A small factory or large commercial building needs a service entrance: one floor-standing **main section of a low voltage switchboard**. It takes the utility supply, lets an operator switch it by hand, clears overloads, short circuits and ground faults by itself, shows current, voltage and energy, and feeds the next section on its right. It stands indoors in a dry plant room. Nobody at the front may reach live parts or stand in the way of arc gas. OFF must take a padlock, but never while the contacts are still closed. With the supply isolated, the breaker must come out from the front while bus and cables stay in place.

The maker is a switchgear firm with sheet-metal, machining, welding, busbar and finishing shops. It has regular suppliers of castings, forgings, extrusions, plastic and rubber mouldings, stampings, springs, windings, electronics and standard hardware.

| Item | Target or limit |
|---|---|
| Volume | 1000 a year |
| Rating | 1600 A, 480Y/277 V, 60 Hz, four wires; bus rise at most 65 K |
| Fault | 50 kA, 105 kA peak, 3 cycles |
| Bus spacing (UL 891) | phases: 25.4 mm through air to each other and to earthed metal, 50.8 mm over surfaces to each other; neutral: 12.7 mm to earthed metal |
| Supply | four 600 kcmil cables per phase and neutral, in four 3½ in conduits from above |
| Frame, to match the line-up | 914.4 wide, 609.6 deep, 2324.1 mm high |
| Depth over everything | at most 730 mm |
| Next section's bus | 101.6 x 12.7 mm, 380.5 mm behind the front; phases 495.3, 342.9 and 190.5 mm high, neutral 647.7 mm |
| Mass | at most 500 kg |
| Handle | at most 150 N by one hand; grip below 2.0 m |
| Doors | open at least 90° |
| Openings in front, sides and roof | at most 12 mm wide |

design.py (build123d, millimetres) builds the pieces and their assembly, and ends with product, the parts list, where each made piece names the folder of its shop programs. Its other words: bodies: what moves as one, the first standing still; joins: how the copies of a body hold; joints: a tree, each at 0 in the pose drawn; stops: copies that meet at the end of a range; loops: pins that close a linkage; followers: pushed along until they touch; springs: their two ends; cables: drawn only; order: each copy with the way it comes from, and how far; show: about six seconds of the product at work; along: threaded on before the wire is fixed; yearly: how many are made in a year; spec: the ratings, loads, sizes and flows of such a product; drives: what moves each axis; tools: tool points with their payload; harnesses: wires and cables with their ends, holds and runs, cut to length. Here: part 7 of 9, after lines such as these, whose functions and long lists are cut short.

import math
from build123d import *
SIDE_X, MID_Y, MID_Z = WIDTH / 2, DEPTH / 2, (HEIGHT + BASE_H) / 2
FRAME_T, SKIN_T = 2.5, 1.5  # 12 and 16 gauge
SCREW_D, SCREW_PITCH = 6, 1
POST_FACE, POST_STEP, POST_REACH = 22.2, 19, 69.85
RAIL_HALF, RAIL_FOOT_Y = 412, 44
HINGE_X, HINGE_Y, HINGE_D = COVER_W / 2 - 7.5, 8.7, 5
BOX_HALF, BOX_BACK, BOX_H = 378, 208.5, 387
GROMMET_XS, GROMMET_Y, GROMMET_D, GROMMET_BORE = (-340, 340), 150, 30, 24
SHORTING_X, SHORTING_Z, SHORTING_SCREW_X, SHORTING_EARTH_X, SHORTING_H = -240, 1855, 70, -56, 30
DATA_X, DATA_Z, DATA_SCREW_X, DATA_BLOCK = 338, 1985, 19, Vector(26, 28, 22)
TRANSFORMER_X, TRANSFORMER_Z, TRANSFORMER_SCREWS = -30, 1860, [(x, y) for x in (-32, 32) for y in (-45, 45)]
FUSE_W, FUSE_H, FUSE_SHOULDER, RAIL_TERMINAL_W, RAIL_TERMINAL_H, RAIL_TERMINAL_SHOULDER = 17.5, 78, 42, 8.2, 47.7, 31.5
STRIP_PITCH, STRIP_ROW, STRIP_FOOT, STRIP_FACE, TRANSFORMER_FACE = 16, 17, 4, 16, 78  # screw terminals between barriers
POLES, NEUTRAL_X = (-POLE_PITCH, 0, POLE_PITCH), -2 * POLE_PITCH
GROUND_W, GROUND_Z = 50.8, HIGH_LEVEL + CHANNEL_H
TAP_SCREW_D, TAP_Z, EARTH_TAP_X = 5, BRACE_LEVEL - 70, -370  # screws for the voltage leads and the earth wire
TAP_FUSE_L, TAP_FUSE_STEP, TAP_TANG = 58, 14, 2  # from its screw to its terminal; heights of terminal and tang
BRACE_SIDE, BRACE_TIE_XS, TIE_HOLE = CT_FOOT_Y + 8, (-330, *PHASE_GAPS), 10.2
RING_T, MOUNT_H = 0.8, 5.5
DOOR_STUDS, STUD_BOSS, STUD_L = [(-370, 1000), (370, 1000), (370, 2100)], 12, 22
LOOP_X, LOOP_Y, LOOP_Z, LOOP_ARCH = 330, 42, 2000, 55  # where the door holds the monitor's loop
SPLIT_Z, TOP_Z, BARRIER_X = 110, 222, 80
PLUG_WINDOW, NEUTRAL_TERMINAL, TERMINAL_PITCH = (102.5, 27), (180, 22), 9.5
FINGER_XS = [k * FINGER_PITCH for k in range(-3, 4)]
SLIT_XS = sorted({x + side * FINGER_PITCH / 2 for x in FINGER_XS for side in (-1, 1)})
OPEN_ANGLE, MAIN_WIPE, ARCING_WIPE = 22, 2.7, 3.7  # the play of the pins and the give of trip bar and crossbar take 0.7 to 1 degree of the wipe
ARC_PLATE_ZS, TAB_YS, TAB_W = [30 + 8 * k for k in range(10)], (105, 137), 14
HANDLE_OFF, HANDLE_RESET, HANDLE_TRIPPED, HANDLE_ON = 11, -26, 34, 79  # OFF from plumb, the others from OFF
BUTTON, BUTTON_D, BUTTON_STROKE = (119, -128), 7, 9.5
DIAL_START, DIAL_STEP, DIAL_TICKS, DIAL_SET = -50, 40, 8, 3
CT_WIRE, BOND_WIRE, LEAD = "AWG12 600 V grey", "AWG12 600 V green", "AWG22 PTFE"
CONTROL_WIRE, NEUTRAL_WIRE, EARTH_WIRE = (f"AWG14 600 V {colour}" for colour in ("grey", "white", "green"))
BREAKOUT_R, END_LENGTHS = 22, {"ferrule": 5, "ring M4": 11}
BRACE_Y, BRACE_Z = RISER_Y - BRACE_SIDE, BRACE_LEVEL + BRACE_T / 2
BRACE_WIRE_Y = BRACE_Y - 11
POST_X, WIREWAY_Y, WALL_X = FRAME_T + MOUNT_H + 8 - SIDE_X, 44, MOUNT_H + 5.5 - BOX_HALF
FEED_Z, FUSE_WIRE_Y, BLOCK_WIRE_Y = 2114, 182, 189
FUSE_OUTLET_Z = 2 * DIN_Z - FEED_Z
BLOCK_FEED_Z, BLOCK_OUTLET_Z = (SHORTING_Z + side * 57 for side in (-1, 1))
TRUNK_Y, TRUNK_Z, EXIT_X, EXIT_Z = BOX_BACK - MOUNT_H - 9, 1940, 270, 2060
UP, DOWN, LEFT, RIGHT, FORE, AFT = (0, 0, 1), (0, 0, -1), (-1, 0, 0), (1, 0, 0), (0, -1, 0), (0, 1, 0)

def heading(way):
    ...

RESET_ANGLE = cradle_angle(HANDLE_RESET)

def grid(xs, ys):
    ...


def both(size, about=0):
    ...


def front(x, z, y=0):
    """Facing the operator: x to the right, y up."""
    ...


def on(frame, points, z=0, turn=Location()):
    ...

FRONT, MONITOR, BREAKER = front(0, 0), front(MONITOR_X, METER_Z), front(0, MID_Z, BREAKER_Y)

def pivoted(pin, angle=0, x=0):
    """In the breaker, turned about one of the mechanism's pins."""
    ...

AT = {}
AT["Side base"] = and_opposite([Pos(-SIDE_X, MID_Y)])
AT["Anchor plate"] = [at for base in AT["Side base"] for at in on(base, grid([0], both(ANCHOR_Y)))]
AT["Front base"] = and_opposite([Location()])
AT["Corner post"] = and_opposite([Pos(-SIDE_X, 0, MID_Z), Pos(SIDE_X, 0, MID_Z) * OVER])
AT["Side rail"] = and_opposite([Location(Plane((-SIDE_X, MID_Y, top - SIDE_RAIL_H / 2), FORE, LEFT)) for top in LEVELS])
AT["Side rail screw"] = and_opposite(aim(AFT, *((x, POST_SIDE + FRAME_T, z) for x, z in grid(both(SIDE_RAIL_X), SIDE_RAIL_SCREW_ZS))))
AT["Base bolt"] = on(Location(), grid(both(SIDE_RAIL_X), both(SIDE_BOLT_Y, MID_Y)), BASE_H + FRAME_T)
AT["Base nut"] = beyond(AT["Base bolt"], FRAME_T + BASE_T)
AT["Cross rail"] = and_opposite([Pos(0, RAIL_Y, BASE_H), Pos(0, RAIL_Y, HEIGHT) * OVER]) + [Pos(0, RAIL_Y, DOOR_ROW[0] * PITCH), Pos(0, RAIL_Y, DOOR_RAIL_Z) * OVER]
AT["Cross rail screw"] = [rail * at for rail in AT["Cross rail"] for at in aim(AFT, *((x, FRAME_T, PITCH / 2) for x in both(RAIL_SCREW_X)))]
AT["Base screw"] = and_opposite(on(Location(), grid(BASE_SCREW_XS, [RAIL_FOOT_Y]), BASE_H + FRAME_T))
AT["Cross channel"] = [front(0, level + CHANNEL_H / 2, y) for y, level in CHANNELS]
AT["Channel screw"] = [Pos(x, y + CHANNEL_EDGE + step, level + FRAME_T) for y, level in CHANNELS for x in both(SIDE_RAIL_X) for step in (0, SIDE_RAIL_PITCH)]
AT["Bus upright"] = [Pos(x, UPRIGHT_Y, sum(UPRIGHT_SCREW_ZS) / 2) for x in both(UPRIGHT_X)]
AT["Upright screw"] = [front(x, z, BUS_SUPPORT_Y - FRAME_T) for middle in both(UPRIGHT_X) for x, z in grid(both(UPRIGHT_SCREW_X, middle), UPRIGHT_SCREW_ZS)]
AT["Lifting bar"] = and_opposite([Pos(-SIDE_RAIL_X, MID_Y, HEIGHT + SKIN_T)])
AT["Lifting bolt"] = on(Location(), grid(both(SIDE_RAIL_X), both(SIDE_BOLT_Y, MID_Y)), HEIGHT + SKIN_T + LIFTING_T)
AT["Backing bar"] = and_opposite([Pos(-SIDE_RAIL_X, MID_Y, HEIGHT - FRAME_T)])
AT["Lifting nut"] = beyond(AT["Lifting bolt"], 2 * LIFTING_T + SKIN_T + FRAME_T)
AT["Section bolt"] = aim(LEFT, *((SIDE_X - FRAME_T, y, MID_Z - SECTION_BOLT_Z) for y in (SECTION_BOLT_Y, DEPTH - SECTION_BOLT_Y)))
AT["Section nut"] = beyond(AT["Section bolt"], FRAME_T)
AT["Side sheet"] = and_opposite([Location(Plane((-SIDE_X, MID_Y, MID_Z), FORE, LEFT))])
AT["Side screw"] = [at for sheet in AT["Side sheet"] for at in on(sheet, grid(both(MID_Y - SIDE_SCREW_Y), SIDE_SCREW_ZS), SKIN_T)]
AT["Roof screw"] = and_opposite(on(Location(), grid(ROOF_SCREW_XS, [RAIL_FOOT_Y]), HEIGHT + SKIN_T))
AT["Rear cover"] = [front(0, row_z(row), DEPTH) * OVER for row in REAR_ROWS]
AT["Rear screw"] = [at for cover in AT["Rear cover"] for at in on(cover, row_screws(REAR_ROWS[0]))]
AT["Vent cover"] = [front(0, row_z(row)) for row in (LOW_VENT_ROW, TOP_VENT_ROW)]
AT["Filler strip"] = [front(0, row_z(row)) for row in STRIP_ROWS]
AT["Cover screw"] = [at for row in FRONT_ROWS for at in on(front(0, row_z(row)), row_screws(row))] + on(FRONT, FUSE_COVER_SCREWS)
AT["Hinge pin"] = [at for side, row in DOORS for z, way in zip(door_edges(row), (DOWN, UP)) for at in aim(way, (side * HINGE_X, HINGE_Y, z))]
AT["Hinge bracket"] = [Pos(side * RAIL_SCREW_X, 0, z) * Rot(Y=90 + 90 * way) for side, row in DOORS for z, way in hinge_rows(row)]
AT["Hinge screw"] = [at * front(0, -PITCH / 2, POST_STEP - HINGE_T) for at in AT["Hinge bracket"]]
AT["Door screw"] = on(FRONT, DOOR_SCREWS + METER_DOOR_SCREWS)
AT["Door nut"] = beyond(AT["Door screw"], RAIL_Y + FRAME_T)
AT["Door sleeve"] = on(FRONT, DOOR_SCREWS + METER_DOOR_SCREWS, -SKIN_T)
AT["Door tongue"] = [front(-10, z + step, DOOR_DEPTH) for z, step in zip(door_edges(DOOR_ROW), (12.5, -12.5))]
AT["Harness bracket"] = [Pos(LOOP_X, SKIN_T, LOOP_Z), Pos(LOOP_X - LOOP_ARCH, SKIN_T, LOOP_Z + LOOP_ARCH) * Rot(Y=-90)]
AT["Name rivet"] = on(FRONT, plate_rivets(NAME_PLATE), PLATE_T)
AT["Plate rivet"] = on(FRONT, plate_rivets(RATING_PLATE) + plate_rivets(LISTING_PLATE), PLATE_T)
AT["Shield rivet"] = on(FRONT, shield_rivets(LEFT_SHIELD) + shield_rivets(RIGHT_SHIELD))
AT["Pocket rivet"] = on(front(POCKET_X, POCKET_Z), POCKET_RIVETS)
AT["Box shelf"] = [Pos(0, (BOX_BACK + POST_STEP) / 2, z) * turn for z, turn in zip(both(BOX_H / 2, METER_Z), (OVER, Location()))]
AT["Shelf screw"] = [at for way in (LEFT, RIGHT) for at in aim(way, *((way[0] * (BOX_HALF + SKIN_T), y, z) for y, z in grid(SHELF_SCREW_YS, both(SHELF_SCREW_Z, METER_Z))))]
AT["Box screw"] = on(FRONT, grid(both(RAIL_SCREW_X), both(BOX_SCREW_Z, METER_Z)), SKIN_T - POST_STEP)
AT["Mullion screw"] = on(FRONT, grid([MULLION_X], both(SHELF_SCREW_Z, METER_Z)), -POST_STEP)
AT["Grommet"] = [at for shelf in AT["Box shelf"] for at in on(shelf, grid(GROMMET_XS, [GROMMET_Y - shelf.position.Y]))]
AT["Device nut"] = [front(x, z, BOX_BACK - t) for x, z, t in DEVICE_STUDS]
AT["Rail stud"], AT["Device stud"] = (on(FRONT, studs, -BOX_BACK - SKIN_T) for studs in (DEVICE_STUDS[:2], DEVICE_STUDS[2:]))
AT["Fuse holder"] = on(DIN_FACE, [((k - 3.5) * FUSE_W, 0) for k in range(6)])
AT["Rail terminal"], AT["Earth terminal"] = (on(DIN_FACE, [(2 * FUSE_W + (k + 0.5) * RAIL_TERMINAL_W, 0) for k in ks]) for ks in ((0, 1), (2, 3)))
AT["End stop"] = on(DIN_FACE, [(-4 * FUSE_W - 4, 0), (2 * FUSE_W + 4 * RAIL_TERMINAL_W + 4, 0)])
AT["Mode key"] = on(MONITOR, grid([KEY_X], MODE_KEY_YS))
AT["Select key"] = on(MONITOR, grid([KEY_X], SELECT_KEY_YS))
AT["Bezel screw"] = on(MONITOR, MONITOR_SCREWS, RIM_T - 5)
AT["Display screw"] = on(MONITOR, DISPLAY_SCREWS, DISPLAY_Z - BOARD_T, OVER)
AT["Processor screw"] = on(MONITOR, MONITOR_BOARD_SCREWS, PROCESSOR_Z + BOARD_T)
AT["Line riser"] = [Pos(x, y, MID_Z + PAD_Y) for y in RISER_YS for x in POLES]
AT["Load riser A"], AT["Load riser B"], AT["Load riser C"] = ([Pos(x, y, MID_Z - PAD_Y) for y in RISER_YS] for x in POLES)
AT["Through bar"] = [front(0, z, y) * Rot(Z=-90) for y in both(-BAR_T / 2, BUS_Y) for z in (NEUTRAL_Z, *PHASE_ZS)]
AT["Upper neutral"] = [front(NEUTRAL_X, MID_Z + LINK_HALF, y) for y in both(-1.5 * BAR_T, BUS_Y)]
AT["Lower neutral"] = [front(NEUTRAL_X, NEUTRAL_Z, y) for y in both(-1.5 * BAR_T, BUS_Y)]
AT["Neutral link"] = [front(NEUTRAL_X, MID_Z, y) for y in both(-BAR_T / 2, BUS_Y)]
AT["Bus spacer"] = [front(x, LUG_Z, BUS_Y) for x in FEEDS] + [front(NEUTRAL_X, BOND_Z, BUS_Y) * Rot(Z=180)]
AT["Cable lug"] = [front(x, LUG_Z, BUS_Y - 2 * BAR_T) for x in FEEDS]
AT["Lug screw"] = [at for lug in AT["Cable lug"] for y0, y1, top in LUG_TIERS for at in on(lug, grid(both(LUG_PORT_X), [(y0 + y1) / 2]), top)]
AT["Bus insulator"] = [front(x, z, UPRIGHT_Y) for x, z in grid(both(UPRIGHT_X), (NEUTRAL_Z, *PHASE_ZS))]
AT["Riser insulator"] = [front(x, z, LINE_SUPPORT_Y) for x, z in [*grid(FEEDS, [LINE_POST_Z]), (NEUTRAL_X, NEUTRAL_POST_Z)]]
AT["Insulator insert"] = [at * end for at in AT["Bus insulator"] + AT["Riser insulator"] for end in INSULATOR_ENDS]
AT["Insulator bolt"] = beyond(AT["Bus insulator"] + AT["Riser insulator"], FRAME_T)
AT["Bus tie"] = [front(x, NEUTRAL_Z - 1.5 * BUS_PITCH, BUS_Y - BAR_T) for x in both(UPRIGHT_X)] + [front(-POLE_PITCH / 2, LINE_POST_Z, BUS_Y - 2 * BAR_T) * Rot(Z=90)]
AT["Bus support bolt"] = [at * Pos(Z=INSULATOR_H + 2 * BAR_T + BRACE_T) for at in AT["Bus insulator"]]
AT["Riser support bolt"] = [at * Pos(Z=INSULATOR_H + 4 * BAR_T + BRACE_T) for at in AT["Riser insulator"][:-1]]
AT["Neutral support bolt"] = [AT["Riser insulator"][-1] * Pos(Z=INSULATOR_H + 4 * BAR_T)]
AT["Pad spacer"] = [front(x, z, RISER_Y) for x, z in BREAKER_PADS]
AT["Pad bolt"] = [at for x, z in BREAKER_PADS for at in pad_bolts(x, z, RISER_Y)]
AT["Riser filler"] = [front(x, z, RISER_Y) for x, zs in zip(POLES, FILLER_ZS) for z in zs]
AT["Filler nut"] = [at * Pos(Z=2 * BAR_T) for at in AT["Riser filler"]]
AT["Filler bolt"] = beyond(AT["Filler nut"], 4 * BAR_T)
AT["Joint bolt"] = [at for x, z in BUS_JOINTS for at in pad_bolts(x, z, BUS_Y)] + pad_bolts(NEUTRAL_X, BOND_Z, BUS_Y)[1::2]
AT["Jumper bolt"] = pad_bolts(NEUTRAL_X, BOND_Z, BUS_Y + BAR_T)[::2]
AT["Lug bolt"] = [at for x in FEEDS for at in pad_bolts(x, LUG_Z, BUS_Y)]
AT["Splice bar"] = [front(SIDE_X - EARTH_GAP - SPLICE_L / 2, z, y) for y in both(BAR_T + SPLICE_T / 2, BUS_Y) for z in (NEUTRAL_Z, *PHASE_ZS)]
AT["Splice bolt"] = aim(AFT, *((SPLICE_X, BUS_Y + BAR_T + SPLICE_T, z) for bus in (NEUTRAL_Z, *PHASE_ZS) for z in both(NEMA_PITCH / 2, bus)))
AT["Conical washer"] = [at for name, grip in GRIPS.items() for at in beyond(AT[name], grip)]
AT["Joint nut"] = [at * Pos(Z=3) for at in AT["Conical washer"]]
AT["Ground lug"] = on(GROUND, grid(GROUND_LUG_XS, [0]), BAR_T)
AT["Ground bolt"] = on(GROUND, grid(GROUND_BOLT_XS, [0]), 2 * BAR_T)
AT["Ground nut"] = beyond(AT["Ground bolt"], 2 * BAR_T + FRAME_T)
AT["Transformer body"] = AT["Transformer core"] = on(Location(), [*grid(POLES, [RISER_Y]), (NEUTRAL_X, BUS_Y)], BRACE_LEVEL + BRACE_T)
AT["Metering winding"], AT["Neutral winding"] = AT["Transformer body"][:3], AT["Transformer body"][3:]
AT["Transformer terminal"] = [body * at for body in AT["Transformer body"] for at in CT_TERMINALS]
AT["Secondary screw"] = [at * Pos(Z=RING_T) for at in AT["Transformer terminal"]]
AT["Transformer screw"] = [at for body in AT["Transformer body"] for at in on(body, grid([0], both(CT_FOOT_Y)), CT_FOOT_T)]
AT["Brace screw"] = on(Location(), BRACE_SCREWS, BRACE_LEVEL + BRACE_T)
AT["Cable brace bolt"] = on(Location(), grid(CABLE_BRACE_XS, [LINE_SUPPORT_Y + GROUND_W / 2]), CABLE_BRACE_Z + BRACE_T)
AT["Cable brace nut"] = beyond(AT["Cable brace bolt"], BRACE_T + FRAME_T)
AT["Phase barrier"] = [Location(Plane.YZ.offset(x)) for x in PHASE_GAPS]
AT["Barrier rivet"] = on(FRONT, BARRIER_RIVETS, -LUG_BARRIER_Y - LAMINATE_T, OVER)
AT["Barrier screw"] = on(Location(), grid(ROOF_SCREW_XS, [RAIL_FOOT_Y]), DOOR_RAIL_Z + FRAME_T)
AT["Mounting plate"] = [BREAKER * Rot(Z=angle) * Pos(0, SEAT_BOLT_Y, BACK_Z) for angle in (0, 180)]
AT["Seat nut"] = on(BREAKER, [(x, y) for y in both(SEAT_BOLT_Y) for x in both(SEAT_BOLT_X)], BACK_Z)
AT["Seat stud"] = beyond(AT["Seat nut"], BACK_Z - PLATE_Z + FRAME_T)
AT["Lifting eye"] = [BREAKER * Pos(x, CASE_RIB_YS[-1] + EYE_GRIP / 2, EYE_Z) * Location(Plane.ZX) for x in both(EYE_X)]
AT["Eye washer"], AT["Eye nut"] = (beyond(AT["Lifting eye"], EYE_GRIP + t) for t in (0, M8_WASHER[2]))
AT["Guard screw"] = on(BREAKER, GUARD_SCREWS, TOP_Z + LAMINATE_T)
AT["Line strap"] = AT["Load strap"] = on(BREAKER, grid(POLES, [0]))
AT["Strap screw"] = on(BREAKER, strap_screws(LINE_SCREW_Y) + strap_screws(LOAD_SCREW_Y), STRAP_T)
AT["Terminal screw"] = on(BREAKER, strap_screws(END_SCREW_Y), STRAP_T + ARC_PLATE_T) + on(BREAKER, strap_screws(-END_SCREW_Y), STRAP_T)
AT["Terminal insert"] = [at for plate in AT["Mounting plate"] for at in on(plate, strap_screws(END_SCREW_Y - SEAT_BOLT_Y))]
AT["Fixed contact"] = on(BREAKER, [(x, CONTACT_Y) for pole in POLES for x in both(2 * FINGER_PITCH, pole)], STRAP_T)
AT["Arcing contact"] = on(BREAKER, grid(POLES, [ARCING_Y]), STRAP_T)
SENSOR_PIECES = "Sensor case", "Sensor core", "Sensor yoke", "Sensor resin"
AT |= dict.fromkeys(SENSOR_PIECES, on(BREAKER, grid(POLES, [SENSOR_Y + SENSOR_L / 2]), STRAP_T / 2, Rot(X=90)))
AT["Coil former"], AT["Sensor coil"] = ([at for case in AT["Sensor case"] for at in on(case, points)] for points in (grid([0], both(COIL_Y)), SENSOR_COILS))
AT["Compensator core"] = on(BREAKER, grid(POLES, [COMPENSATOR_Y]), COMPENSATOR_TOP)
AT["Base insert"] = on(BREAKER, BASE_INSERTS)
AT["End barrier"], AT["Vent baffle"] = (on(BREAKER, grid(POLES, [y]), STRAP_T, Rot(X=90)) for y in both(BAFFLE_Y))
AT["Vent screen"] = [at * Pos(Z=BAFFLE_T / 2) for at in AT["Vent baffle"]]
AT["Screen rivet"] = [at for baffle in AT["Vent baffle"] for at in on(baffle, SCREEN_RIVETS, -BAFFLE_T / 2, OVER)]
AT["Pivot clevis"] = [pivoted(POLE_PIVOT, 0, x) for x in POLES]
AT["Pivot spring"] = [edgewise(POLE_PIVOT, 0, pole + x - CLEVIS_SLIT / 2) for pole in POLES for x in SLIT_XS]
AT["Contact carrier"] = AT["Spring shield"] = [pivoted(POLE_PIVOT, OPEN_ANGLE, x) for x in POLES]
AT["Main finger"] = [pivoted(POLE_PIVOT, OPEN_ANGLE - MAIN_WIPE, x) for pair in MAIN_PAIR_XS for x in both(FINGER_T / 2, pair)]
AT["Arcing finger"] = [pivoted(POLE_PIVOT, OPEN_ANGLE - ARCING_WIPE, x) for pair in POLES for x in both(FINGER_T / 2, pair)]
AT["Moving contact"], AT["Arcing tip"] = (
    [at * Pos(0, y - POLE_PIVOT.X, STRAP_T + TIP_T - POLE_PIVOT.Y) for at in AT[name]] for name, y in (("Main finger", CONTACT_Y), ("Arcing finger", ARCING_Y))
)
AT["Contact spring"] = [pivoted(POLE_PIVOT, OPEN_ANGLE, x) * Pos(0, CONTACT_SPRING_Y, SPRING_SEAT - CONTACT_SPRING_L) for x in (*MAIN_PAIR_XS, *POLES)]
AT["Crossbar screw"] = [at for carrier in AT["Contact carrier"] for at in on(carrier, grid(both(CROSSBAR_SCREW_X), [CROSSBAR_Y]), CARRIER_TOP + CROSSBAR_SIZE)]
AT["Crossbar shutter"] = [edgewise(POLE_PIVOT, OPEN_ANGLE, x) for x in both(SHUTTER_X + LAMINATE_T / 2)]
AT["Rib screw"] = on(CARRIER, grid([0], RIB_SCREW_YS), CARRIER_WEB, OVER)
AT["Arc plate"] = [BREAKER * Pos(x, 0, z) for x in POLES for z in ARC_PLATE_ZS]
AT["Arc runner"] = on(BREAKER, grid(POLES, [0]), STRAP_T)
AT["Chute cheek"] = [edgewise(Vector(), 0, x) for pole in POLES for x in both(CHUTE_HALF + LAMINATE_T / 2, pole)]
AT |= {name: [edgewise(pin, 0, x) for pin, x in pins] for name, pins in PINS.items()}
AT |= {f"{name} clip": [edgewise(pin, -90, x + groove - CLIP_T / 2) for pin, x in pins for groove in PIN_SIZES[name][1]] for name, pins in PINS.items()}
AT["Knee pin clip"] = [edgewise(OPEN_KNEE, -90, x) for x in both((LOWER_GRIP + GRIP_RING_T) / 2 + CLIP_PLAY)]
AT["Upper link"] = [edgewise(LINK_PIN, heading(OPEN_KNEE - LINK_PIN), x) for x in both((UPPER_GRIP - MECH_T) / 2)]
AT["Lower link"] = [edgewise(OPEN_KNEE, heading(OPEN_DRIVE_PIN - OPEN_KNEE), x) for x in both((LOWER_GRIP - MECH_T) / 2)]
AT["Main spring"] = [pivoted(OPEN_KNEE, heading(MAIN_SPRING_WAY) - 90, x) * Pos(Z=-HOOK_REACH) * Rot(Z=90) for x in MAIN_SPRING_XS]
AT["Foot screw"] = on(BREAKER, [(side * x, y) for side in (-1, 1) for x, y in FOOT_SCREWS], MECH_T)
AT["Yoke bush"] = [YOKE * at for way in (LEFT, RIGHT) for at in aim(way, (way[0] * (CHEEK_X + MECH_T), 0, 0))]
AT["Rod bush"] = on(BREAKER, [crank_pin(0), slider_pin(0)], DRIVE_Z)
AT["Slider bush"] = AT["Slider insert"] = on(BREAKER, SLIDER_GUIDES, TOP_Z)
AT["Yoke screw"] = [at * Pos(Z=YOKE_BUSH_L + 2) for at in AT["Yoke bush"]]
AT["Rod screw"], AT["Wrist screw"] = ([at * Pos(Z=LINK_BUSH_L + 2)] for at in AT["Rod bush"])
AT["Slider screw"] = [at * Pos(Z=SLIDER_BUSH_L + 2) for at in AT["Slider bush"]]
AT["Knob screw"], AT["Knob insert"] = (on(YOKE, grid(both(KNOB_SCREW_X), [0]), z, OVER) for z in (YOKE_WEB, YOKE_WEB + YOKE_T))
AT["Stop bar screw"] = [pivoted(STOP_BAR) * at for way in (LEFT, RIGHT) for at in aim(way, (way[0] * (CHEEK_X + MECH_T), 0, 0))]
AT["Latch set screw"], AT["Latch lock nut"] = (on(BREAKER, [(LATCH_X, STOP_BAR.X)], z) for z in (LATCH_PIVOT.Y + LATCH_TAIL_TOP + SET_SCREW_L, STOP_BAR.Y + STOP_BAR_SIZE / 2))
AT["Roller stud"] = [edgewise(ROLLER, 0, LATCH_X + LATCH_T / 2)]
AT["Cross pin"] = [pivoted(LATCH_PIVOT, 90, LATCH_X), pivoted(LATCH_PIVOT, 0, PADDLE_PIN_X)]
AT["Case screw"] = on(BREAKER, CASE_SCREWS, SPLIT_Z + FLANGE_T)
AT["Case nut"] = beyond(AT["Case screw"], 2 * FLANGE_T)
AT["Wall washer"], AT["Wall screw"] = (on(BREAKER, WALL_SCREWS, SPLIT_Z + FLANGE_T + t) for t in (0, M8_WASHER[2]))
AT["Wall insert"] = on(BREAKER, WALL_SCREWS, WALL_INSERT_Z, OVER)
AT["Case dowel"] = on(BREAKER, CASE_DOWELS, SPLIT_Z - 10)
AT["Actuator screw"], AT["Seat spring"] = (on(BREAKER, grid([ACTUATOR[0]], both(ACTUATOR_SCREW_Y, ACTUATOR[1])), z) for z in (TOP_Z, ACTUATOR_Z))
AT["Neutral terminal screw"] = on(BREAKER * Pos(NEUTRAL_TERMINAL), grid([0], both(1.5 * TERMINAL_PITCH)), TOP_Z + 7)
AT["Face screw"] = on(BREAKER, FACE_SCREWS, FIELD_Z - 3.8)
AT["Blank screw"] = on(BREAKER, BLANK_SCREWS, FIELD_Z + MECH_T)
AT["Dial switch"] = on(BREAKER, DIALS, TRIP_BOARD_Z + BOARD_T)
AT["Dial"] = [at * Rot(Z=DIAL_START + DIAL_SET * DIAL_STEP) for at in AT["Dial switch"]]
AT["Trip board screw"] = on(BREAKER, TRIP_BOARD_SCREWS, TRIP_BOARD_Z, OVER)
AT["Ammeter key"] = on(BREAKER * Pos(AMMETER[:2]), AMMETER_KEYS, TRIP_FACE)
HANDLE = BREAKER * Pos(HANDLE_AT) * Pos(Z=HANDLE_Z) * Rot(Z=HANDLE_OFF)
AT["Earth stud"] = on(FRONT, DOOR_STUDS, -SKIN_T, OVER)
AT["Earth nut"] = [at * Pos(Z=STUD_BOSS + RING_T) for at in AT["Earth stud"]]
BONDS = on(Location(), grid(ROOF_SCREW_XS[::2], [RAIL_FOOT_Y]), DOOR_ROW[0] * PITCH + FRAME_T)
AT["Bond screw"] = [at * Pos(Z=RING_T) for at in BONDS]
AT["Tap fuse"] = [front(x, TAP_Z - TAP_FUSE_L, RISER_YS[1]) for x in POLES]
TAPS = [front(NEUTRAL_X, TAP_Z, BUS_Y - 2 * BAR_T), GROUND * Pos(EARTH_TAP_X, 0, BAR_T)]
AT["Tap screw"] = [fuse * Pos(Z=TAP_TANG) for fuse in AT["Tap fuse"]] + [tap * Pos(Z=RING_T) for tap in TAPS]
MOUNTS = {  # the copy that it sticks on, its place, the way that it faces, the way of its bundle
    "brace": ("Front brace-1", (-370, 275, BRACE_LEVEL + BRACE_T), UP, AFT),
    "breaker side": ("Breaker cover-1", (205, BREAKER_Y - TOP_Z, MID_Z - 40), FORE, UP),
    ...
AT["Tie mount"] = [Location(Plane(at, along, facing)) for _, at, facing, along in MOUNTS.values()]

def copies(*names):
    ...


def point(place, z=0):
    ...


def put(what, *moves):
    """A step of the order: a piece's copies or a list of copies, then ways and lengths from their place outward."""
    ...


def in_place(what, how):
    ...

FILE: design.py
def fasten(name, travel=30, which=slice(None), at_once=math.inf, inward=0, then=()):
    """Steps that bring fasteners in along their own axes, from so far toward the cabinet's middle."""
    steps = {}
    for k, (copy, place) in list(enumerate(zip(copies(name), AT[name])))[which]:
        aside = (LEFT if place.position.X > 0 else RIGHT, inward) if inward else ()
        steps.setdefault((tuple(round(c, 4) + 0 for c in place.z_axis.direction), aside, k // at_once), []).append(copy)
    return [put(batch, way, travel, *aside, *then) for (way, aside, _), batch in steps.items()]


def mounts_on(copy):
    return [mount for mount, (host, *_) in zip(copies("Tie mount"), MOUNTS.values()) if host == copy]


def stick_on(copy):
    return [put(mount, facing, 20) for mount, (host, _, facing, _) in zip(copies("Tie mount"), MOUNTS.values()) if host == copy]


def group(name, *steps):
    return {"group": name, "steps": list(steps)}


def tilted(angle):
    """Toward the operator, turned about the mechanism's pins."""
    return tuple(pivoted(Vector(), angle).z_axis.direction)


GREY = "#9a9ea2 paint"  # ANSI 49
CAM_FOLLOWER = "full-complement needle cam follower 10 x 6, stud M5, 2500 N"  # it bears 1240 N at ON, and 1750 N as the toggle breaks
POST_CORNER = Vector(SIDE_X - POST_FACE + 2 * FRAME_T - HINGE_X, HINGE_Y - 2 * FRAME_T)
DOOR_SWING = 180 - heading(POST_CORNER) - math.degrees(math.asin((HINGE_Y + 2 * FRAME_T) / POST_CORNER.length))  # until its face meets the post
UNDONE = 10 * 360
LATCHED_ON = {"handle": HANDLE_ON, "cradle": 0}
CLOSED = {**LATCHED_ON, "crossbar": -OPEN_ANGLE}
TRIPPED = {"handle": HANDLE_TRIPPED, "trip button": BUTTON_STROKE, "crossbar": 0}
RESET = {"cradle": RESET_ANGLE, "crossbar": 0}  # the yoke has pressed the cradle down past the latch
RESET_STROKE = [*range(HANDLE_TRIPPED - 5, HANDLE_RESET, -5), *range(HANDLE_RESET, -3, 5), 0]  # the handle goes past OFF and back
LATCH_ASIDE = {19: 3, 14: 7, 9: 10.6, 4: 10.6, -1: 9}  # how far the cradle's tip pushes the latch on that way
DOOR_SCREW_JOINTS = "lower door screw", "upper door screw", "lower instrument screw", "upper instrument screw"
FINGERS = copies("Main finger", "Arcing finger")
TIPS = copies("Moving contact", "Arcing tip")
CONTACTS = sorted(len(FINGER_XS) // 2 * copies("Fixed contact")) + copies("Arcing contact")
FINGER_BODIES = [f"finger {k + 1}" for k in range(len(AT["Contact spring"]))]

FINGER_POLES = [POLES.index(min(POLES, key=lambda x: abs(x - at.position.X))) + 1 for at in AT["Contact spring"]]
REAR_LEAVES = "Load riser A-1", "Load riser B-1", "Load riser C-1", *copies("Line riser")[:3]
INSULATORS, WINDINGS = copies("Bus insulator", "Riser insulator"), copies("Metering winding", "Neutral winding")
DIAL_BODIES = "long time pickup", "long time delay", "instantaneous", "short time pickup", "short time delay", "ground pickup", "ground delay"
DIAL_RANGE = [(tick - DIAL_SET) * DIAL_STEP for tick in (0, DIAL_TICKS - 1)]


def pole_steps(pole):
    mine = [k + 1 for k, own in enumerate(FINGER_POLES) if own == pole]
    under = tilted(OPEN_ANGLE + 180)
    return [
        put(f"Contact carrier-{pole}"),
        *([put("@toggle", tilted(OPEN_ANGLE), 60), *fasten("Rib screw", 80)] if pole == 2 else []),
        put(f"Spring shield-{pole}", under, 80),
        put([f"Contact spring-{k}" for k in mine], under, 80),
        *(put(f"@finger {2 * k - twin}", under, 80) for k in mine for twin in (1, 0)),
        put(f"@load terminal {pole}", AFT, 80),
        put(copies("Pivot spring")[(pole - 1) * len(SLIT_XS) : pole * len(SLIT_XS)], DOWN, 62, FORE, 80),  # one by one, as a tapered pilot goes through ahead of the pin
        put(f"Carrier pin-{pole}", RIGHT, 110),
        put(f"Carrier pin-{pole + 3}", RIGHT, 110),  # over the tails, with the fingers pressed against their springs
        put([f"Carrier pin clip-{2 * pin - end}" for pin in (pole, pole + 3) for end in (0, 1)], FORE, 80),
    ]


def load_terminal_steps(pole):
    case, core, yoke, resin = (f"{name}-{pole}" for name in SENSOR_PIECES)
    legs = 2 * pole - 1, 2 * pole
    return [
        *(group(f"leg {k}", put(f"Coil former-{k}"), in_place([f"Sensor coil-{2 * k - 1}", f"Sensor coil-{2 * k}"], "wound")) for k in legs),
        group(f"winding {pole}", put(core), *(put(f"@leg {k}", RIGHT, 110) for k in legs), put(yoke, RIGHT, 30)),
        group(f"sensor {pole}", put(case), put(f"@winding {pole}", DOWN, 60), in_place(resin, "poured")),
        group(f"load terminal {pole}", put(f"Load strap-{pole}"), put(f"Pivot clevis-{pole}", FORE, 20), put(f"@sensor {pole}", DOWN, 170)),
    ]


def chute_steps(pole):
    plates = copies("Arc plate")[(pole - 1) * len(ARC_PLATE_ZS) : pole * len(ARC_PLATE_ZS)]
    return [put(f"Chute cheek-{2 * pole - 1}"), put([*plates, f"Arc runner-{pole}"], RIGHT, 20), put(f"Chute cheek-{2 * pole}", RIGHT, 20)]


def transformer_steps(k):
    pair = slice(2 * k - 2, 2 * k)
    return [
        put(f"Transformer core-{k}"), in_place(WINDINGS[k - 1], "wound"), *fasten("Transformer terminal", 20, pair),
        in_place(f"Transformer body-{k}", "poured"), *fasten("Secondary screw", 20, pair),
    ]


def hinge_steps(door):
    return [*fasten("Hinge pin", 20, slice(2 * door - 2, 2 * door)), put(f"Hinge bracket-{2 * door - 1}", DOWN, 20), put(f"Hinge bracket-{2 * door}", UP, 20)]


BREAKER_ORDER = [
    *(group(f"finger {k + 1}", put(finger), put(TIPS[k], AFT, 20)) for k, finger in enumerate(FINGERS)),
    *(group(f"line terminal {k}", put(f"Line strap-{k}"), put([f"Fixed contact-{2 * k - 1}", f"Fixed contact-{2 * k}", f"Arcing contact-{k}"], FORE, 20)) for k in (1, 2, 3)),
    *(step for k in (1, 2, 3) for step in load_terminal_steps(k)),
    *(group(f"chute {k}", *chute_steps(k)) for k in (1, 2, 3)),
    group("toggle", put("Drive rib"), put("Lower link-1", LEFT, 20), put("Lower link-2", RIGHT, 20), put("Drive pin", RIGHT, 30), put("Drive pin clip", FORE, 60)),
    *(group(f"pole {k}", *pole_steps(k)) for k in (1, 2, 3)),
    group("fork", put("Knee spacer"), put("Upper link-1", LEFT, 20), put("Upper link-2", RIGHT, 20)),
    group("cradle", put("Cradle"), put("Cradle hub", RIGHT, 70), put("Toggle stop", RIGHT, 20), put("@fork", AFT, 60), put("Link pin", RIGHT, 30), put("Link pin clip", FORE, 60)),
    group(
        "poles",
        put("@pole 2"), put("Crossbar", tilted(OPEN_ANGLE), 80),
        put("@cradle", FORE, 80), put("Knee pin", RIGHT, 60), put("Knee cross pin", DOWN, 80), put("Knee pin clip-1", LEFT, 50), put("Knee pin clip-2", RIGHT, 50),
        put("Crossbar shutter-1", LEFT, 140), put("Crossbar shutter-2", RIGHT, 140), *(put(f"@pole {k}", tilted(OPEN_ANGLE + 180), 80) for k in (1, 3)), *fasten("Crossbar screw", 80),
    ),
    group("latch", put("Latch"), put(copies("Roller stud", "Latch roller"), RIGHT, 20)),
    group("paddle", put("Trip paddle"), put("Reset lever", RIGHT, 20)),
    group("knob", put("Yoke knob"), *fasten("Knob insert", 20)),
    group("yoke", put("Yoke"), put("@knob", FORE, 20), *fasten("Knob screw"), put("Yoke pin", RIGHT, 130), put("Yoke pin clip", FORE, 40)),
    *(group(f"vent {k + 1}", put(f"Vent baffle-{k + 1}"), put(f"Vent screen-{k + 1}", DOWN, 20), *fasten("Screen rivet", 20, slice(4 * k, 4 * k + 4))) for k in range(3)),
    group("base", put("Breaker base"), *fasten("Wall insert", 150), put("Compensator core", AFT, 60), *fasten("Base insert", 140)),
    group("trip coil", put("Bobbin"), in_place("Trip coil", "wound")),
    group(
        "actuator",
        put("Actuator frame"), *(put(name, AFT, 60) for name in ("Holding magnet", "Pole piece", "@trip coil", "End plate", "Firing spring", "Plunger")), put("Stop pin", UP, 40),
    ),
    group(
        "cover",
        put("Breaker cover"), put(copies("Slider insert", "Trip case insert"), FORE, 20), put("Seat spring", AFT, 120), put("@actuator", AFT, 120), *fasten("Actuator screw"),
        put("Neutral terminal", FORE, 20), *fasten("Neutral terminal screw"), *stick_on("Breaker cover-1"),
    ),
    group("crank", put("Handle shaft"), put("Crank", AFT, 30)),
    group("ammeter", put("Ammeter case"), put("Ammeter display", AFT, 20), put("Display strip", AFT, 20), *(put(key, AFT, 20) for key in copies("Ammeter key"))),
    group("rating plug", put("Rating plug"), put("Rating resistor", AFT, 20)),
    group("trip board", put("Trip board"), put(copies("Dial switch", "Dial", "Rating socket"), FORE, 20)),
    group(
        "trip unit",
        put("Trip case"), put("@trip board", AFT, 40), *fasten("Trip board screw"), put("@rating plug", FORE, 30), put("@ammeter", FORE, 30),
    ),
    group("face", put("Escutcheon"), put("Interlock blank", FORE, 20), *fasten("Blank screw")),
    *(group(f"mounting plate {k + 1}", put(f"Mounting plate-{k + 1}"), *fasten("Terminal insert", 20, slice(6 * k, 6 * k + 6))) for k in (0, 1)),
    group(
        "breaker",
        put("@base"), put("@mounting plate 1", AFT, 20), put("@mounting plate 2", AFT, 20), put("Case dowel", FORE, 20),
        *(put(f"@line terminal {k}", FORE, 150) for k in (1, 2, 3)), put("@poles", FORE, 150), *fasten("Strap screw", 140),
        *(put(f"@chute {k}", FORE, 20, UP, 2, FORE, 100) for k in (1, 2, 3)), *fasten("Terminal screw", 160), put("End barrier", FORE, 110),
        *(put(f"@vent {k}", FORE, 110) for k in (1, 2, 3)), put(copies("Left hood", "Middle hood"), FORE, 110),
        put(copies("Left side plate", "Right side plate"), FORE, 200), *fasten("Foot screw", 200),
        put("Cradle stop", FORE, 60), put("Frame pin", RIGHT, 120), put("Frame pin clip", FORE, 60),
        put("Pole lid", FORE, 110), put("Latch spring", FORE, 80), put("@paddle", tilted(OPEN_ANGLE), 7, FORE, 60),
        put("@latch", DOWN, 15, FORE, 80), put("Trip bar", LEFT, 240), put("Trip bar clip", FORE, 60), put("Cross pin-1", DOWN, 30), put("Cross pin-2", FORE, 30),
        put("Stop bar", FORE, 40), *fasten("Stop bar screw", 15), *fasten("Latch set screw"), *fasten("Latch lock nut"),
        put("@yoke", FORE, 120), *fasten("Yoke bush", 10), *fasten("Yoke screw", 11), put("Main spring", UP, 30, FORE, 120),
        put("@cover", FORE, 150), *fasten("Wall washer", 110), *fasten("Wall screw", 140), *fasten("Case screw", 130), *fasten("Case nut", 15, inward=-60),
        *fasten("Lifting eye"), *fasten("Eye washer", 15), *fasten("Eye nut", 15),
        put("Padlock hasp", FORE, 40), put("Slider", FORE, 30), *fasten("Slider bush"), *fasten("Slider screw"), put("@crank", FORE, 30), put("Wave washer", FORE, 50), put("Drive rod", FORE, 30),
        *fasten("Rod bush"), *fasten("Rod screw"), *fasten("Wrist screw"), put("Button spring", FORE, 40), put("Trip button", FORE, 140), put("@trip unit", FORE, 30), put("Trip case screw", FORE, 50),
        put("@face", FORE, 70), *fasten("Face screw", 50), put("Handle pin", tuple(HANDLE.x_axis.direction), 40, FORE, 20),
        put("Handle", FORE, 40), put("Handle washer", FORE, 40), put("Handle screw", FORE, 40), put("Handle cap", FORE, 20),
    ),
]

FRAME_ORDER = [
    *(group(f"insulator {k}", put(copies("Insulator insert")[2 * k - 2 : 2 * k]), put(copy, FORE, 60)) for k, copy in enumerate(INSULATORS, 1)),
    *(
        group(f"upright {k}", put(f"Bus upright-{k}"), *(put(f"@insulator {4 * k - n}", FORE, 30) for n in range(4)), *fasten("Insulator bolt", 40, slice(4 * k - 4, 4 * k)))
        for k in (1, 2)
    ),
    *(group(f"side base {k}", put(f"Side base-{k}"), put(copies("Anchor plate")[2 * k - 2 : 2 * k], way, 40)) for k, way in ((1, RIGHT), (2, LEFT))),
    put("@side base 1"), put("@side base 2", RIGHT, 50), put("Front base", UP, 50),
    put("Corner post", UP, 50), put(copies("Side rail")[:6], LEFT, 60), put(copies("Side rail")[6:], RIGHT, 60), *fasten("Side rail screw", inward=60),
    *fasten("Base bolt", inward=60), *fasten("Base nut", 15, inward=60),
    put(["Cross rail-1", "Cross rail-2"], AFT, 100), put(["Cross rail-3", "Cross rail-4"], FORE, 100),
    *fasten("Cross rail screw", 30, slice(8)), *fasten("Base screw"), put(copies("Cross channel")[:4], RIGHT, 920), *fasten("Channel screw", 30, slice(16)),
    put("@upright 1", FORE, 50), put("@upright 2", FORE, 50), *fasten("Upright screw"),
    *(put(f"@insulator {k + 1}", FORE, 30) for k in range(8, len(INSULATORS))), *fasten("Insulator bolt", 30, slice(8, None)),
]

BUS_NUTS, PAD_NUTS = slice(-len(AT["Pad bolt"])), slice(-len(AT["Pad bolt"]), None)
BUS_ORDER = [
    *(group(f"transformer {k}", *transformer_steps(k)) for k in (1, 2, 3, 4)),
    put("Rear brace", RIGHT, 920), put(["Load riser A-1", "Load riser B-1", "Load riser C-1"], FORE, 150), put("Lower neutral-1", FORE, 30),
    put(copies("Through bar")[:4], RIGHT, 15, FORE, 20), put(copies("Through bar")[4:], FORE, 20), put(copies("Bus tie")[:2], FORE, 20), *fasten("Bus support bolt", 45),
    put([*copies("Riser filler"), *copies("Pad spacer")[:3]], FORE, 30),
    put(["Load riser A-2", "Load riser B-2", "Load riser C-2"], FORE, 150), put("Lower neutral-2", FORE, 20), *fasten("Filler bolt", 45), *fasten("Filler nut"),
    put("Front brace", FORE, 20, UP, 15, LEFT, 920), *fasten("Brace screw"),
    *(put(f"@transformer {k}", UP, 170) for k in (1, 2, 3)), put("@transformer 4", UP, 360), *fasten("Transformer screw", 60),
    *stick_on("Front brace-1"), *stick_on("Corner post-1"),
    *(group(f"seat {k + 1}", put(f"Cross channel-{k + 5}"), *fasten("Seat stud", 50, slice(2 * k, 2 * k + 2))) for k in (0, 1)),
    put("@seat 1", RIGHT, 920), put("@seat 2", RIGHT, 920), *fasten("Channel screw", 30, slice(16, None), at_once=2), *stick_on("Cross channel-6"),
    put("Neutral link-1", UP, 1300), put("Neutral link-2", UP, 1300), put("Upper neutral-1", UP, 1000), put(copies("Line riser")[:3], FORE, 400),
    put("Bus spacer-5", FORE, 10, UP, 70, FORE, 100), put([*copies("Bus spacer")[:4], *copies("Pad spacer")[3:]], FORE, 20),
    put(copies("Line riser")[3:], FORE, 20), put("Upper neutral-2", FORE, 10, UP, 200),
    *fasten("Neutral support bolt", 45), *fasten("Pad bolt", 60, at_once=4), put("Cable lug", FORE, 100), *fasten("Lug screw"),
    put("Ground bus", UP, 30), put(copies("Bonding jumper", "Ground lug", "Ground link"), UP, 30), *fasten("Ground bolt", 35), *fasten("Ground nut", 20),
    put("Tap fuse", FORE, 40), *fasten("Tap screw"),
    put(copies("Splice bar")[:4], FORE, 20), put(copies("Splice bar")[4:], AFT, 20), *fasten("Splice bolt", 55, at_once=2),
    *fasten("Joint bolt", 55, at_once=2), *fasten("Jumper bolt", 55), *fasten("Lug bolt", 65),
    *fasten("Conical washer", 30, BUS_NUTS, 2), *fasten("Joint nut", 30, BUS_NUTS, 2),
    put("Phase barrier", FORE, 7, UP, 90, FORE, 450), put("Bus tie-3", LEFT, 700), *fasten("Riser support bolt", 55),
    put("Cable brace", UP, 500), *fasten("Cable brace bolt", 35), *fasten("Cable brace nut", 20),
    put("@breaker", FORE, 400), *fasten("Seat nut"), *fasten("Conical washer", 30, PAD_NUTS, 2), *fasten("Joint nut", 30, PAD_NUTS, 2),
    *(group(f"door rail {k}", put(f"Cross rail-{k + 4}"), put(f"Door nut-{k}", AFT, 20)) for k in (1, 2)),
    put("@door rail 1", AFT, 100), put("@door rail 2", UP, 330, AFT, 100), *fasten("Cross rail screw", 30, slice(8, None), inward=30),
    group("lug barrier", put("Barrier angle"), put("Lug barrier", AFT, 20), *fasten("Barrier rivet")),
    put("@lug barrier", FORE, 100), *fasten("Barrier screw"), put("Terminal guard", FORE, 60), *fasten("Guard screw"),
]

COVER_ORDER = [
    group("mullion", put("Mullion"), put(copies("Door nut")[2:], AFT, 30)),
    group("shelves", put("Box shelf-1"), put("@mullion", AFT, 30), put("Box shelf-2", UP, 40), *fasten("Mullion screw"), *fasten("Grommet")),
    group(
        "instrument box",
        put("Box wrapper"), put(copies("Rail stud", "Device stud"), AFT, 20),
        put(copies("DIN rail", "Shorting block", "Data terminal", "Control transformer"), FORE, 220), *fasten("Device nut"),
        *(put(copy, RIGHT, 200) for copy in ["End stop-1", *copies("Fuse holder", "Rail terminal", "Earth terminal"), "End stop-2"]),
        *stick_on("Box wrapper-1"), put("@shelves", FORE, 220), *fasten("Shelf screw"),
    ),
    put("@instrument box", FORE, 230), *fasten("Box screw"),
    group(
        "bezel",
        put("Monitor bezel"), put("Display window", FORE, 20), put("Face overlay", FORE, 20),
        put(copies("Mode key", "Select key"), AFT, 20), put("Display board", AFT, 20), *fasten("Display screw"),
    ),
    group("monitor case", put("Monitor case"), *stick_on("Monitor case-1"), put("Processor board", FORE, 100), *fasten("Processor screw", 100)),
    group(
        "instrument door",
        put("Instrument door"), *hinge_steps(3), put(copies("Door sleeve")[2:], AFT, 20),
        put([*copies("Harness bracket"), "Earth stud-3"], AFT, 20), put("Earth nut-3", AFT, 20),
        put("@bezel", FORE, 30), put("@monitor case", AFT, 30), *fasten("Bezel screw"),
    ),
    group(
        "left door",
        put("Left door"), *hinge_steps(1), put("Door tongue", AFT, 20), put("Left arc shield", AFT, 20), *fasten("Shield rivet", 20, slice(4)),
        put("Earth stud-1", AFT, 20), put("Earth nut-1", AFT, 20),
    ),
    group(
        "right door",
        put("Right door"), *hinge_steps(2), put(copies("Door sleeve")[:2], AFT, 20), put("Right arc shield", AFT, 30),
        *fasten("Shield rivet", 20, slice(4, 8)), put(copies("Rating plate", "Listing plate"), FORE, 20), *fasten("Plate rivet"),
        put("Earth stud-2", AFT, 20), put("Earth nut-2", AFT, 20),
    ),
    group("name strip", put("Name strip"), put("Name plate", FORE, 20), *fasten("Name rivet")),
    group("fuse cover", put("Fuse cover"), put("Card pocket", AFT, 30), *fasten("Pocket rivet")),
    put("Roof", UP, 30), *fasten("Roof screw"), put("Lifting bar", UP, 30), *fasten("Lifting bolt", 35),
    *(put(bar, DOWN, 20, way, 80, DOWN, 60) for bar, way in zip(copies("Backing bar"), (RIGHT, LEFT))), *fasten("Lifting nut", 20, inward=80, then=(DOWN, 60)),
    *fasten("Section bolt", 35), *fasten("Section nut"), *fasten("Bond screw", 60, then=(FORE, 100)),
    *(step for k, door in enumerate(("left", "right", "instrument")) for step in (put(f"@{door} door", FORE, 130), *fasten("Hinge screw", 30, slice(2 * k, 2 * k + 2)))),
    put(copies("Filler strip", "Kick cover", "Vent cover", "Tall blank", "Middle blank", "Short blank"), FORE, 40), put("@name strip", FORE, 40), put("@fuse cover", FORE, 40),
    *fasten("Cover screw"), *fasten("Door screw", 40),
    put("Rear cover", AFT, 40), *fasten("Rear screw"), *fasten("Side sheet"), *fasten("Side screw"),
]


# Wiring


def wire_end(copy, place, out, by, **more):
    return {"on": copy, "by": by, "at": point(place), "out": out, **more}


def ring(copy, place, out, size=4):
    return wire_end(copy, place, out, f"ring M{size}", row=tuple(place.z_axis.direction))


def rail_ends(side, names):
    """Ferrules in the upper or lower clamps of the devices on the rail, from the left."""
    sizes = {"Fuse holder": (FUSE_H, FUSE_SHOULDER)} | dict.fromkeys(("Rail terminal", "Earth terminal"), (RAIL_TERMINAL_H, RAIL_TERMINAL_SHOULDER))
    clamps = [(copy, at * Pos(0, side * height / 2, shoulder / 2)) for piece, (height, shoulder) in sizes.items() for copy, at in zip(copies(piece), AT[piece])]
    return {name: wire_end(copy, at, (0, 0, side), "ferrule") for name, (copy, at) in zip(names, clamps)}


def shorting_ends(side):
    places = on(front(SHORTING_X, SHORTING_Z, BOX_BACK), [((k - 2.5) * STRIP_PITCH, side * STRIP_ROW) for k in range(6)], STRIP_FACE)
    return {f"block {lead}": ring("Shorting block-1", at, (0, 0, side)) for lead, at in zip(CT_LEADS, places)}


def transformer_ends(*names):
    places = on(front(TRANSFORMER_X, TRANSFORMER_Z, BOX_BACK), [((k - 1.5) * STRIP_PITCH, 10) for k in range(4)], TRANSFORMER_FACE)
    return {name: ring("Control transformer-1", at, UP) for name, at in zip(("H1", "H2", "X1", "X2"), places) if name in names}


def tied(**bundles):
    """Holds on tie mounts, each with the thickness of its bundle."""
    holds = {}
    for copy, place, (name, (*_, along)) in zip(copies("Tie mount"), AT["Tie mount"], MOUNTS.items()):
        if d := bundles.get(name.replace(" ", "_")):
            holds[name] = {"tie": copy, "at": point(place, MOUNT_H + d / 2), "along": along}
    return holds


def in_breaker(x, y, z):
    return point(BREAKER * Pos(x, y, z))


def dressed(*via, **more):
    return {"via": list(via), "dressed": True, **more}


def comb(ends, y, z, way):
    """A bundle along x from which a wire turns off to each end: its breakouts in their order, and those wires' runs."""
    names = sorted(ends, key=lambda name: way[0] * ends[name]["at"][0])
    breakouts = {f"to {name}": {"at": (ends[name]["at"][0] - BREAKOUT_R * way[0], y, z), "along": way} for name in names[:-1]}
    runs = []
    for name, breakout in zip(names, [*breakouts, f"to {names[-2]}"]):
        step = Vector(ends[name]["at"]) - breakouts[breakout]["at"]
        runs.append([breakout, round(abs(step.X) + abs(step.Z) - END_LENGTHS[ends[name]["by"]] - (2 - math.pi / 2) * BREAKOUT_R) + 1, name])
    return breakouts, runs


def socket(board, ref, **more):
    return {"board": f"{board}-1", "ref": ref, **more}


CT_LEADS = [phase + end for phase in "ABC" for end in "12"]
RAIL_NAMES = "fuse A", "fuse B", "fuse C", "fuse H1", "fuse H2", "fuse X1", "rail N", "rail X2", "earth 1", "earth 2"
CT_SCREWS = list(zip(copies("Transformer terminal"), AT["Transformer terminal"]))
NEUTRAL_POLES = on(BREAKER * Pos(NEUTRAL_TERMINAL), grid([0], both(TERMINAL_PITCH / 2)), TOP_Z)
STUD_RINGS = [ring(copy, at * Pos(Z=STUD_BOSS), DOWN, TAP_SCREW_D) for copy, at in zip(copies("Earth stud"), AT["Earth stud"])]
FUSE_TOPS, FUSE_FEEDS = comb(rail_ends(1, RAIL_NAMES), FUSE_WIRE_Y, FEED_Z, RIGHT)

BLOCK_INLETS = {"block E": ring("Shorting block-1", front(SHORTING_X + SHORTING_EARTH_X, SHORTING_Z, BOX_BACK - SHORTING_H), DOWN), **shorting_ends(-1)}
BLOCK_BOTTOMS, BLOCK_FEEDS = comb(BLOCK_INLETS, BLOCK_WIRE_Y, BLOCK_FEED_Z, RIGHT)
FUSE_BOTTOMS, FUSE_OUTLETS = comb(rail_ends(-1, RAIL_NAMES), FUSE_WIRE_Y, FUSE_OUTLET_Z, LEFT)
BLOCK_TOPS, BLOCK_OUTLETS = comb(shorting_ends(1), BLOCK_WIRE_Y, BLOCK_OUTLET_Z, LEFT)

METERING_HARNESS = {
    "name": "Metering",
    "after": "Box screw-4",
    "ends": {
        **{f"CT {lead}": ring(copy, at, (-1, 0, -1)) for lead, (copy, at) in zip(CT_LEADS, CT_SCREWS)},
        **{f"CT N{k}": ring(copy, at, LEFT) for k, (copy, at) in enumerate(CT_SCREWS[6:], 1)},
        **{f"tap {net}": ring(copy, at * Pos(0, TAP_FUSE_L, TAP_FUSE_STEP), UP) for net, copy, at in zip("ABC", copies("Tap fuse"), AT["Tap fuse"])},
        **{f"tap {net}": ring(copy, at, out, TAP_SCREW_D) for net, copy, at, out in zip("NE", copies("Tap screw")[3:], TAPS, (UP, FORE))},
        **{f"breaker N{k}": ring("Neutral terminal-1", at * Pos(Z=7), RIGHT) for k, at in enumerate(NEUTRAL_POLES, 1)},
        **BLOCK_INLETS, **rail_ends(1, RAIL_NAMES), **transformer_ends("X1", "X2"),
    },
    "holds": {
        **{f"brace {k}": {"tie": "Front brace-1", "at": (x, BRACE_Y - d / 2, BRACE_Z), "along": RIGHT} for k, (x, d) in enumerate(zip(BRACE_TIE_XS, (22, 21, 16, 12, 7)), 1)},
        **tied(post_1=15, post_2=15, post_3=16, post_4=16, channel=4),
        **tied(brace=7, breaker_side=7, breaker_foot=7, box_entry=11, box_corner=11, secondary=7),
        "grommet": {"at": (GROMMET_XS[0], GROMMET_Y, 1760), "along": UP},
        **FUSE_TOPS, **BLOCK_BOTTOMS,
    },
    "runs": [
        *([f"CT {phase}1", 55, f"brace {k}"] for k, phase in enumerate("ABC", 2)),
        *(dressed(f"CT {phase}2", (x + 12, BRACE_WIRE_Y, BRACE_Z + 22), (x - 30, BRACE_WIRE_Y, BRACE_Z + 4), f"brace {k}") for k, (phase, x) in enumerate(zip("ABC", POLES), 2)),
        *([f"tap {phase}", 135, f"brace {k}"] for k, phase in enumerate("ABC", 2)),
        ["CT N1", 95, "brace"], dressed("CT N2", (NEUTRAL_X - 20, 322, BRACE_Z + 32), (-370, 312, BRACE_Z + 16), "brace"), ["brace", 110, "brace 1"],
        dressed("tap N", (NEUTRAL_X, 364, 775), (NEUTRAL_X + 40, BRACE_WIRE_Y, 775), (NEUTRAL_X, BRACE_WIRE_Y, BRACE_Z), "brace 1"),
        ["breaker N1", 70, "breaker side"], ["breaker N2", 80, "breaker side"],
        dressed("breaker side", "breaker foot", (205, 22, 960), (270, BRACE_Y - 4, 860), (270, BRACE_Y - 4, BRACE_Z), "brace 5", cover="twisted"),
        dressed(
            *(f"brace {k}" for k in range(5, 0, -1)), (-385, BRACE_WIRE_Y, BRACE_Z), (-398, 90, 890), (-402, WIREWAY_Y, 950), (POST_X, WIREWAY_Y, 985),
            *(f"post {k}" for k in range(1, 5)), (POST_X, WIREWAY_Y, 1665), (-390, WIREWAY_Y, 1685), (GROMMET_XS[0], GROMMET_Y, 1705), "grommet", cover="ties",
        ),
        dressed("tap E", (EARTH_TAP_X, 425, GROUND_Z + 9), "channel", (EARTH_TAP_X, WIREWAY_Y, GROUND_Z + 9), (POST_X, WIREWAY_Y, 1400), "post 3"),
        dressed("grommet", (GROMMET_XS[0], GROMMET_Y, BLOCK_FEED_Z), (GROMMET_XS[0], BLOCK_WIRE_Y, BLOCK_FEED_Z), *BLOCK_BOTTOMS), *BLOCK_FEEDS,
        dressed(
            "grommet", (GROMMET_XS[0], GROMMET_Y, 1810), (WALL_X, GROMMET_Y, 1850), "box entry", "box corner",
            (WALL_X, GROMMET_Y, 2075), (WALL_X, FUSE_WIRE_Y, FEED_Z), *FUSE_TOPS,
        ),
        *FUSE_FEEDS,
        ["to earth 1", 124, "secondary"], ["secondary", 262, "X1"], ["secondary", 270, "X2"],
    ],
    "wires": [
        *([f"I{lead}", f"CT {lead}.1", f"block {lead}.1", CT_WIRE, 5] for lead in CT_LEADS),
        *([net, f"CT N{k}.1", f"breaker N{k}.1", CONTROL_WIRE, 0.4] for k, net in enumerate(("SN", "STAR"), 1)),
        *([phase, f"tap {phase}.1", f"fuse {phase}.1", CT_WIRE, 0.3] for phase in "ABC"),
        *([phase, f"fuse {phase}.1", f"fuse {fuse}.1", CONTROL_WIRE, 0.3] for phase, fuse in (("A", "H1"), ("B", "H2"))),  # in twin ferrules
        ["N", "tap N.1", "rail N.1", NEUTRAL_WIRE, 0.1],
        ["PE", "tap E.1", "earth 1.1", BOND_WIRE],
        ["PE", "tap E.1", "block E.1", BOND_WIRE],
        ["X1", "X1.1", "fuse X1.1", CONTROL_WIRE, 0.3],
        ["X2", "X2.1", "rail X2.1", NEUTRAL_WIRE, 0.3],
        ["X2>PE", "X2.1", "earth 2.1", EARTH_WIRE],
    ],
}

MONITOR_HARNESS = {
    "name": "Monitor",
    "after": "@instrument door",
    "ends": {
        **shorting_ends(1), **rail_ends(-1, RAIL_NAMES), **transformer_ends("H1", "H2"),
        **{name: socket("Processor board", ref, out=AFT) for name, ref in (("current", "J1"), ("voltage", "J2"), ("power", "J3"), ("data", "J4"))},
        "site data": wire_end("Data terminal-1", front(DATA_X, DATA_Z + DATA_BLOCK.Y / 2, BOX_BACK - DATA_BLOCK.Z / 2), UP, "ferrule", row=RIGHT, pitch=RAIL_TERMINAL_W),
        "stud": STUD_RINGS[2],
    },
    "holds": {
        **tied(trunk_1=18, trunk_2=17, trunk_3=17, box_exit=19, monitor_1=16, monitor_2=12, monitor_3=10), **FUSE_BOTTOMS, **BLOCK_TOPS,
        **{
            f"door {k}": {"tie": f"Harness bracket-{k}", "at": point(at * Pos(-11.5, LOOP_Y)), "along": tuple(at.z_axis.direction)}
            for k, at in enumerate(AT["Harness bracket"], 1)
        },
    },
    "runs": [
        dressed("trunk 1", (-115, TRUNK_Y, TRUNK_Z), (-140, FUSE_WIRE_Y, FUSE_OUTLET_Z), *FUSE_BOTTOMS), *FUSE_OUTLETS,
        dressed("trunk 1", (-120, TRUNK_Y, TRUNK_Z), (-150, BLOCK_WIRE_Y, BLOCK_OUTLET_Z), *BLOCK_TOPS), *BLOCK_OUTLETS,
        ["trunk 1", 120, "H1"], ["trunk 1", 130, "H2"],
        dressed("trunk 1", "trunk 2", (75, TRUNK_Y, TRUNK_Z), (75, TRUNK_Y, EXIT_Z), "trunk 3", (EXIT_X, TRUNK_Y, EXIT_Z), "box exit", cover="ties"),
        {"via": ["box exit", 480, (295, 120, 1810), "door 1"], "cover": "spiral"},
        {"via": ["door 1", 74, "door 2", 150, "monitor 1", 63, "monitor 2", 90, "current"], "cover": "ties"},
        ["door 1", 116, "stud"], ["monitor 1", 75, "monitor 3", 135, (120, 150, 1985), "voltage"], ["monitor 1", 150, (195, 150, 1965), "power"],
        ["monitor 3", 148, (112, 160, 1905), "data"], ["box exit", 140, (305, 195, 2055), "site data"],
    ],
    "wires": [
        *([f"I{lead}", f"block {lead}.1", f"current.{pin}", CT_WIRE, 5] for pin, lead in enumerate(CT_LEADS, 1)),
        *([f"V{phase}", f"fuse {phase}.1", f"voltage.{pin}", CONTROL_WIRE, 0.1] for pin, phase in enumerate("ABC", 1)),
        *([end, f"fuse {end}.1", f"{end}.1", CONTROL_WIRE, 0.3] for end in ("H1", "H2")),
        ["N", "rail N.1", "voltage.5", NEUTRAL_WIRE, 0.1],
        ["X1F", "fuse X1.1", "power.1", CONTROL_WIRE, 0.3],
        ["X2", "rail X2.1", "power.2", NEUTRAL_WIRE, 0.3],
        ["PE", "earth 2.1", "power.3", EARTH_WIRE],
        ["PE", "earth 1.1", "stud.1", EARTH_WIRE],
    ],
    "cables": [{
        "kind": "2x2x0.25 screened twisted pair cable 600 V", "from": "data", "to": "site data",
        "cores": [[net, str(pin), str(pin), colour, 0.1] for pin, (net, colour) in enumerate((("BUS_A", "green"), ("BUS_B", "white"), ("BUS_COMMON", "black")), 1)],
    }],
}

BOND_HARNESSES = [
    {
        "name": f"{door.capitalize()} earth",
        "after": f"@{door}",
        "ends": {"rail": ring("Cross rail-5", at, out, SCREW_D), "stud": stud},
        "runs": [["rail", 210, (at.position.X + 55 * out[0], RAIL_FOOT_Y + 15, at.position.Z + 50), "stud"]],
        "wires": [["PE", "rail.1", "stud.1", BOND_WIRE]],
    }
    for door, at, out, stud in zip(("left door", "right door"), BONDS, (LEFT, RIGHT), STUD_RINGS)
]

RIBBON_HARNESS = {
    "name": "Ribbon",
    "after": "@bezel",
    "ends": {"display": socket("Display board", "J1", exit=RIGHT), "processor": socket("Processor board", "J5", exit=RIGHT)},
    "runs": [["display", 90, "processor"]],
    "cables": [{"kind": "ribbon 10-way", "from": "processor", "to": "display", "amps": 0.5}],
}
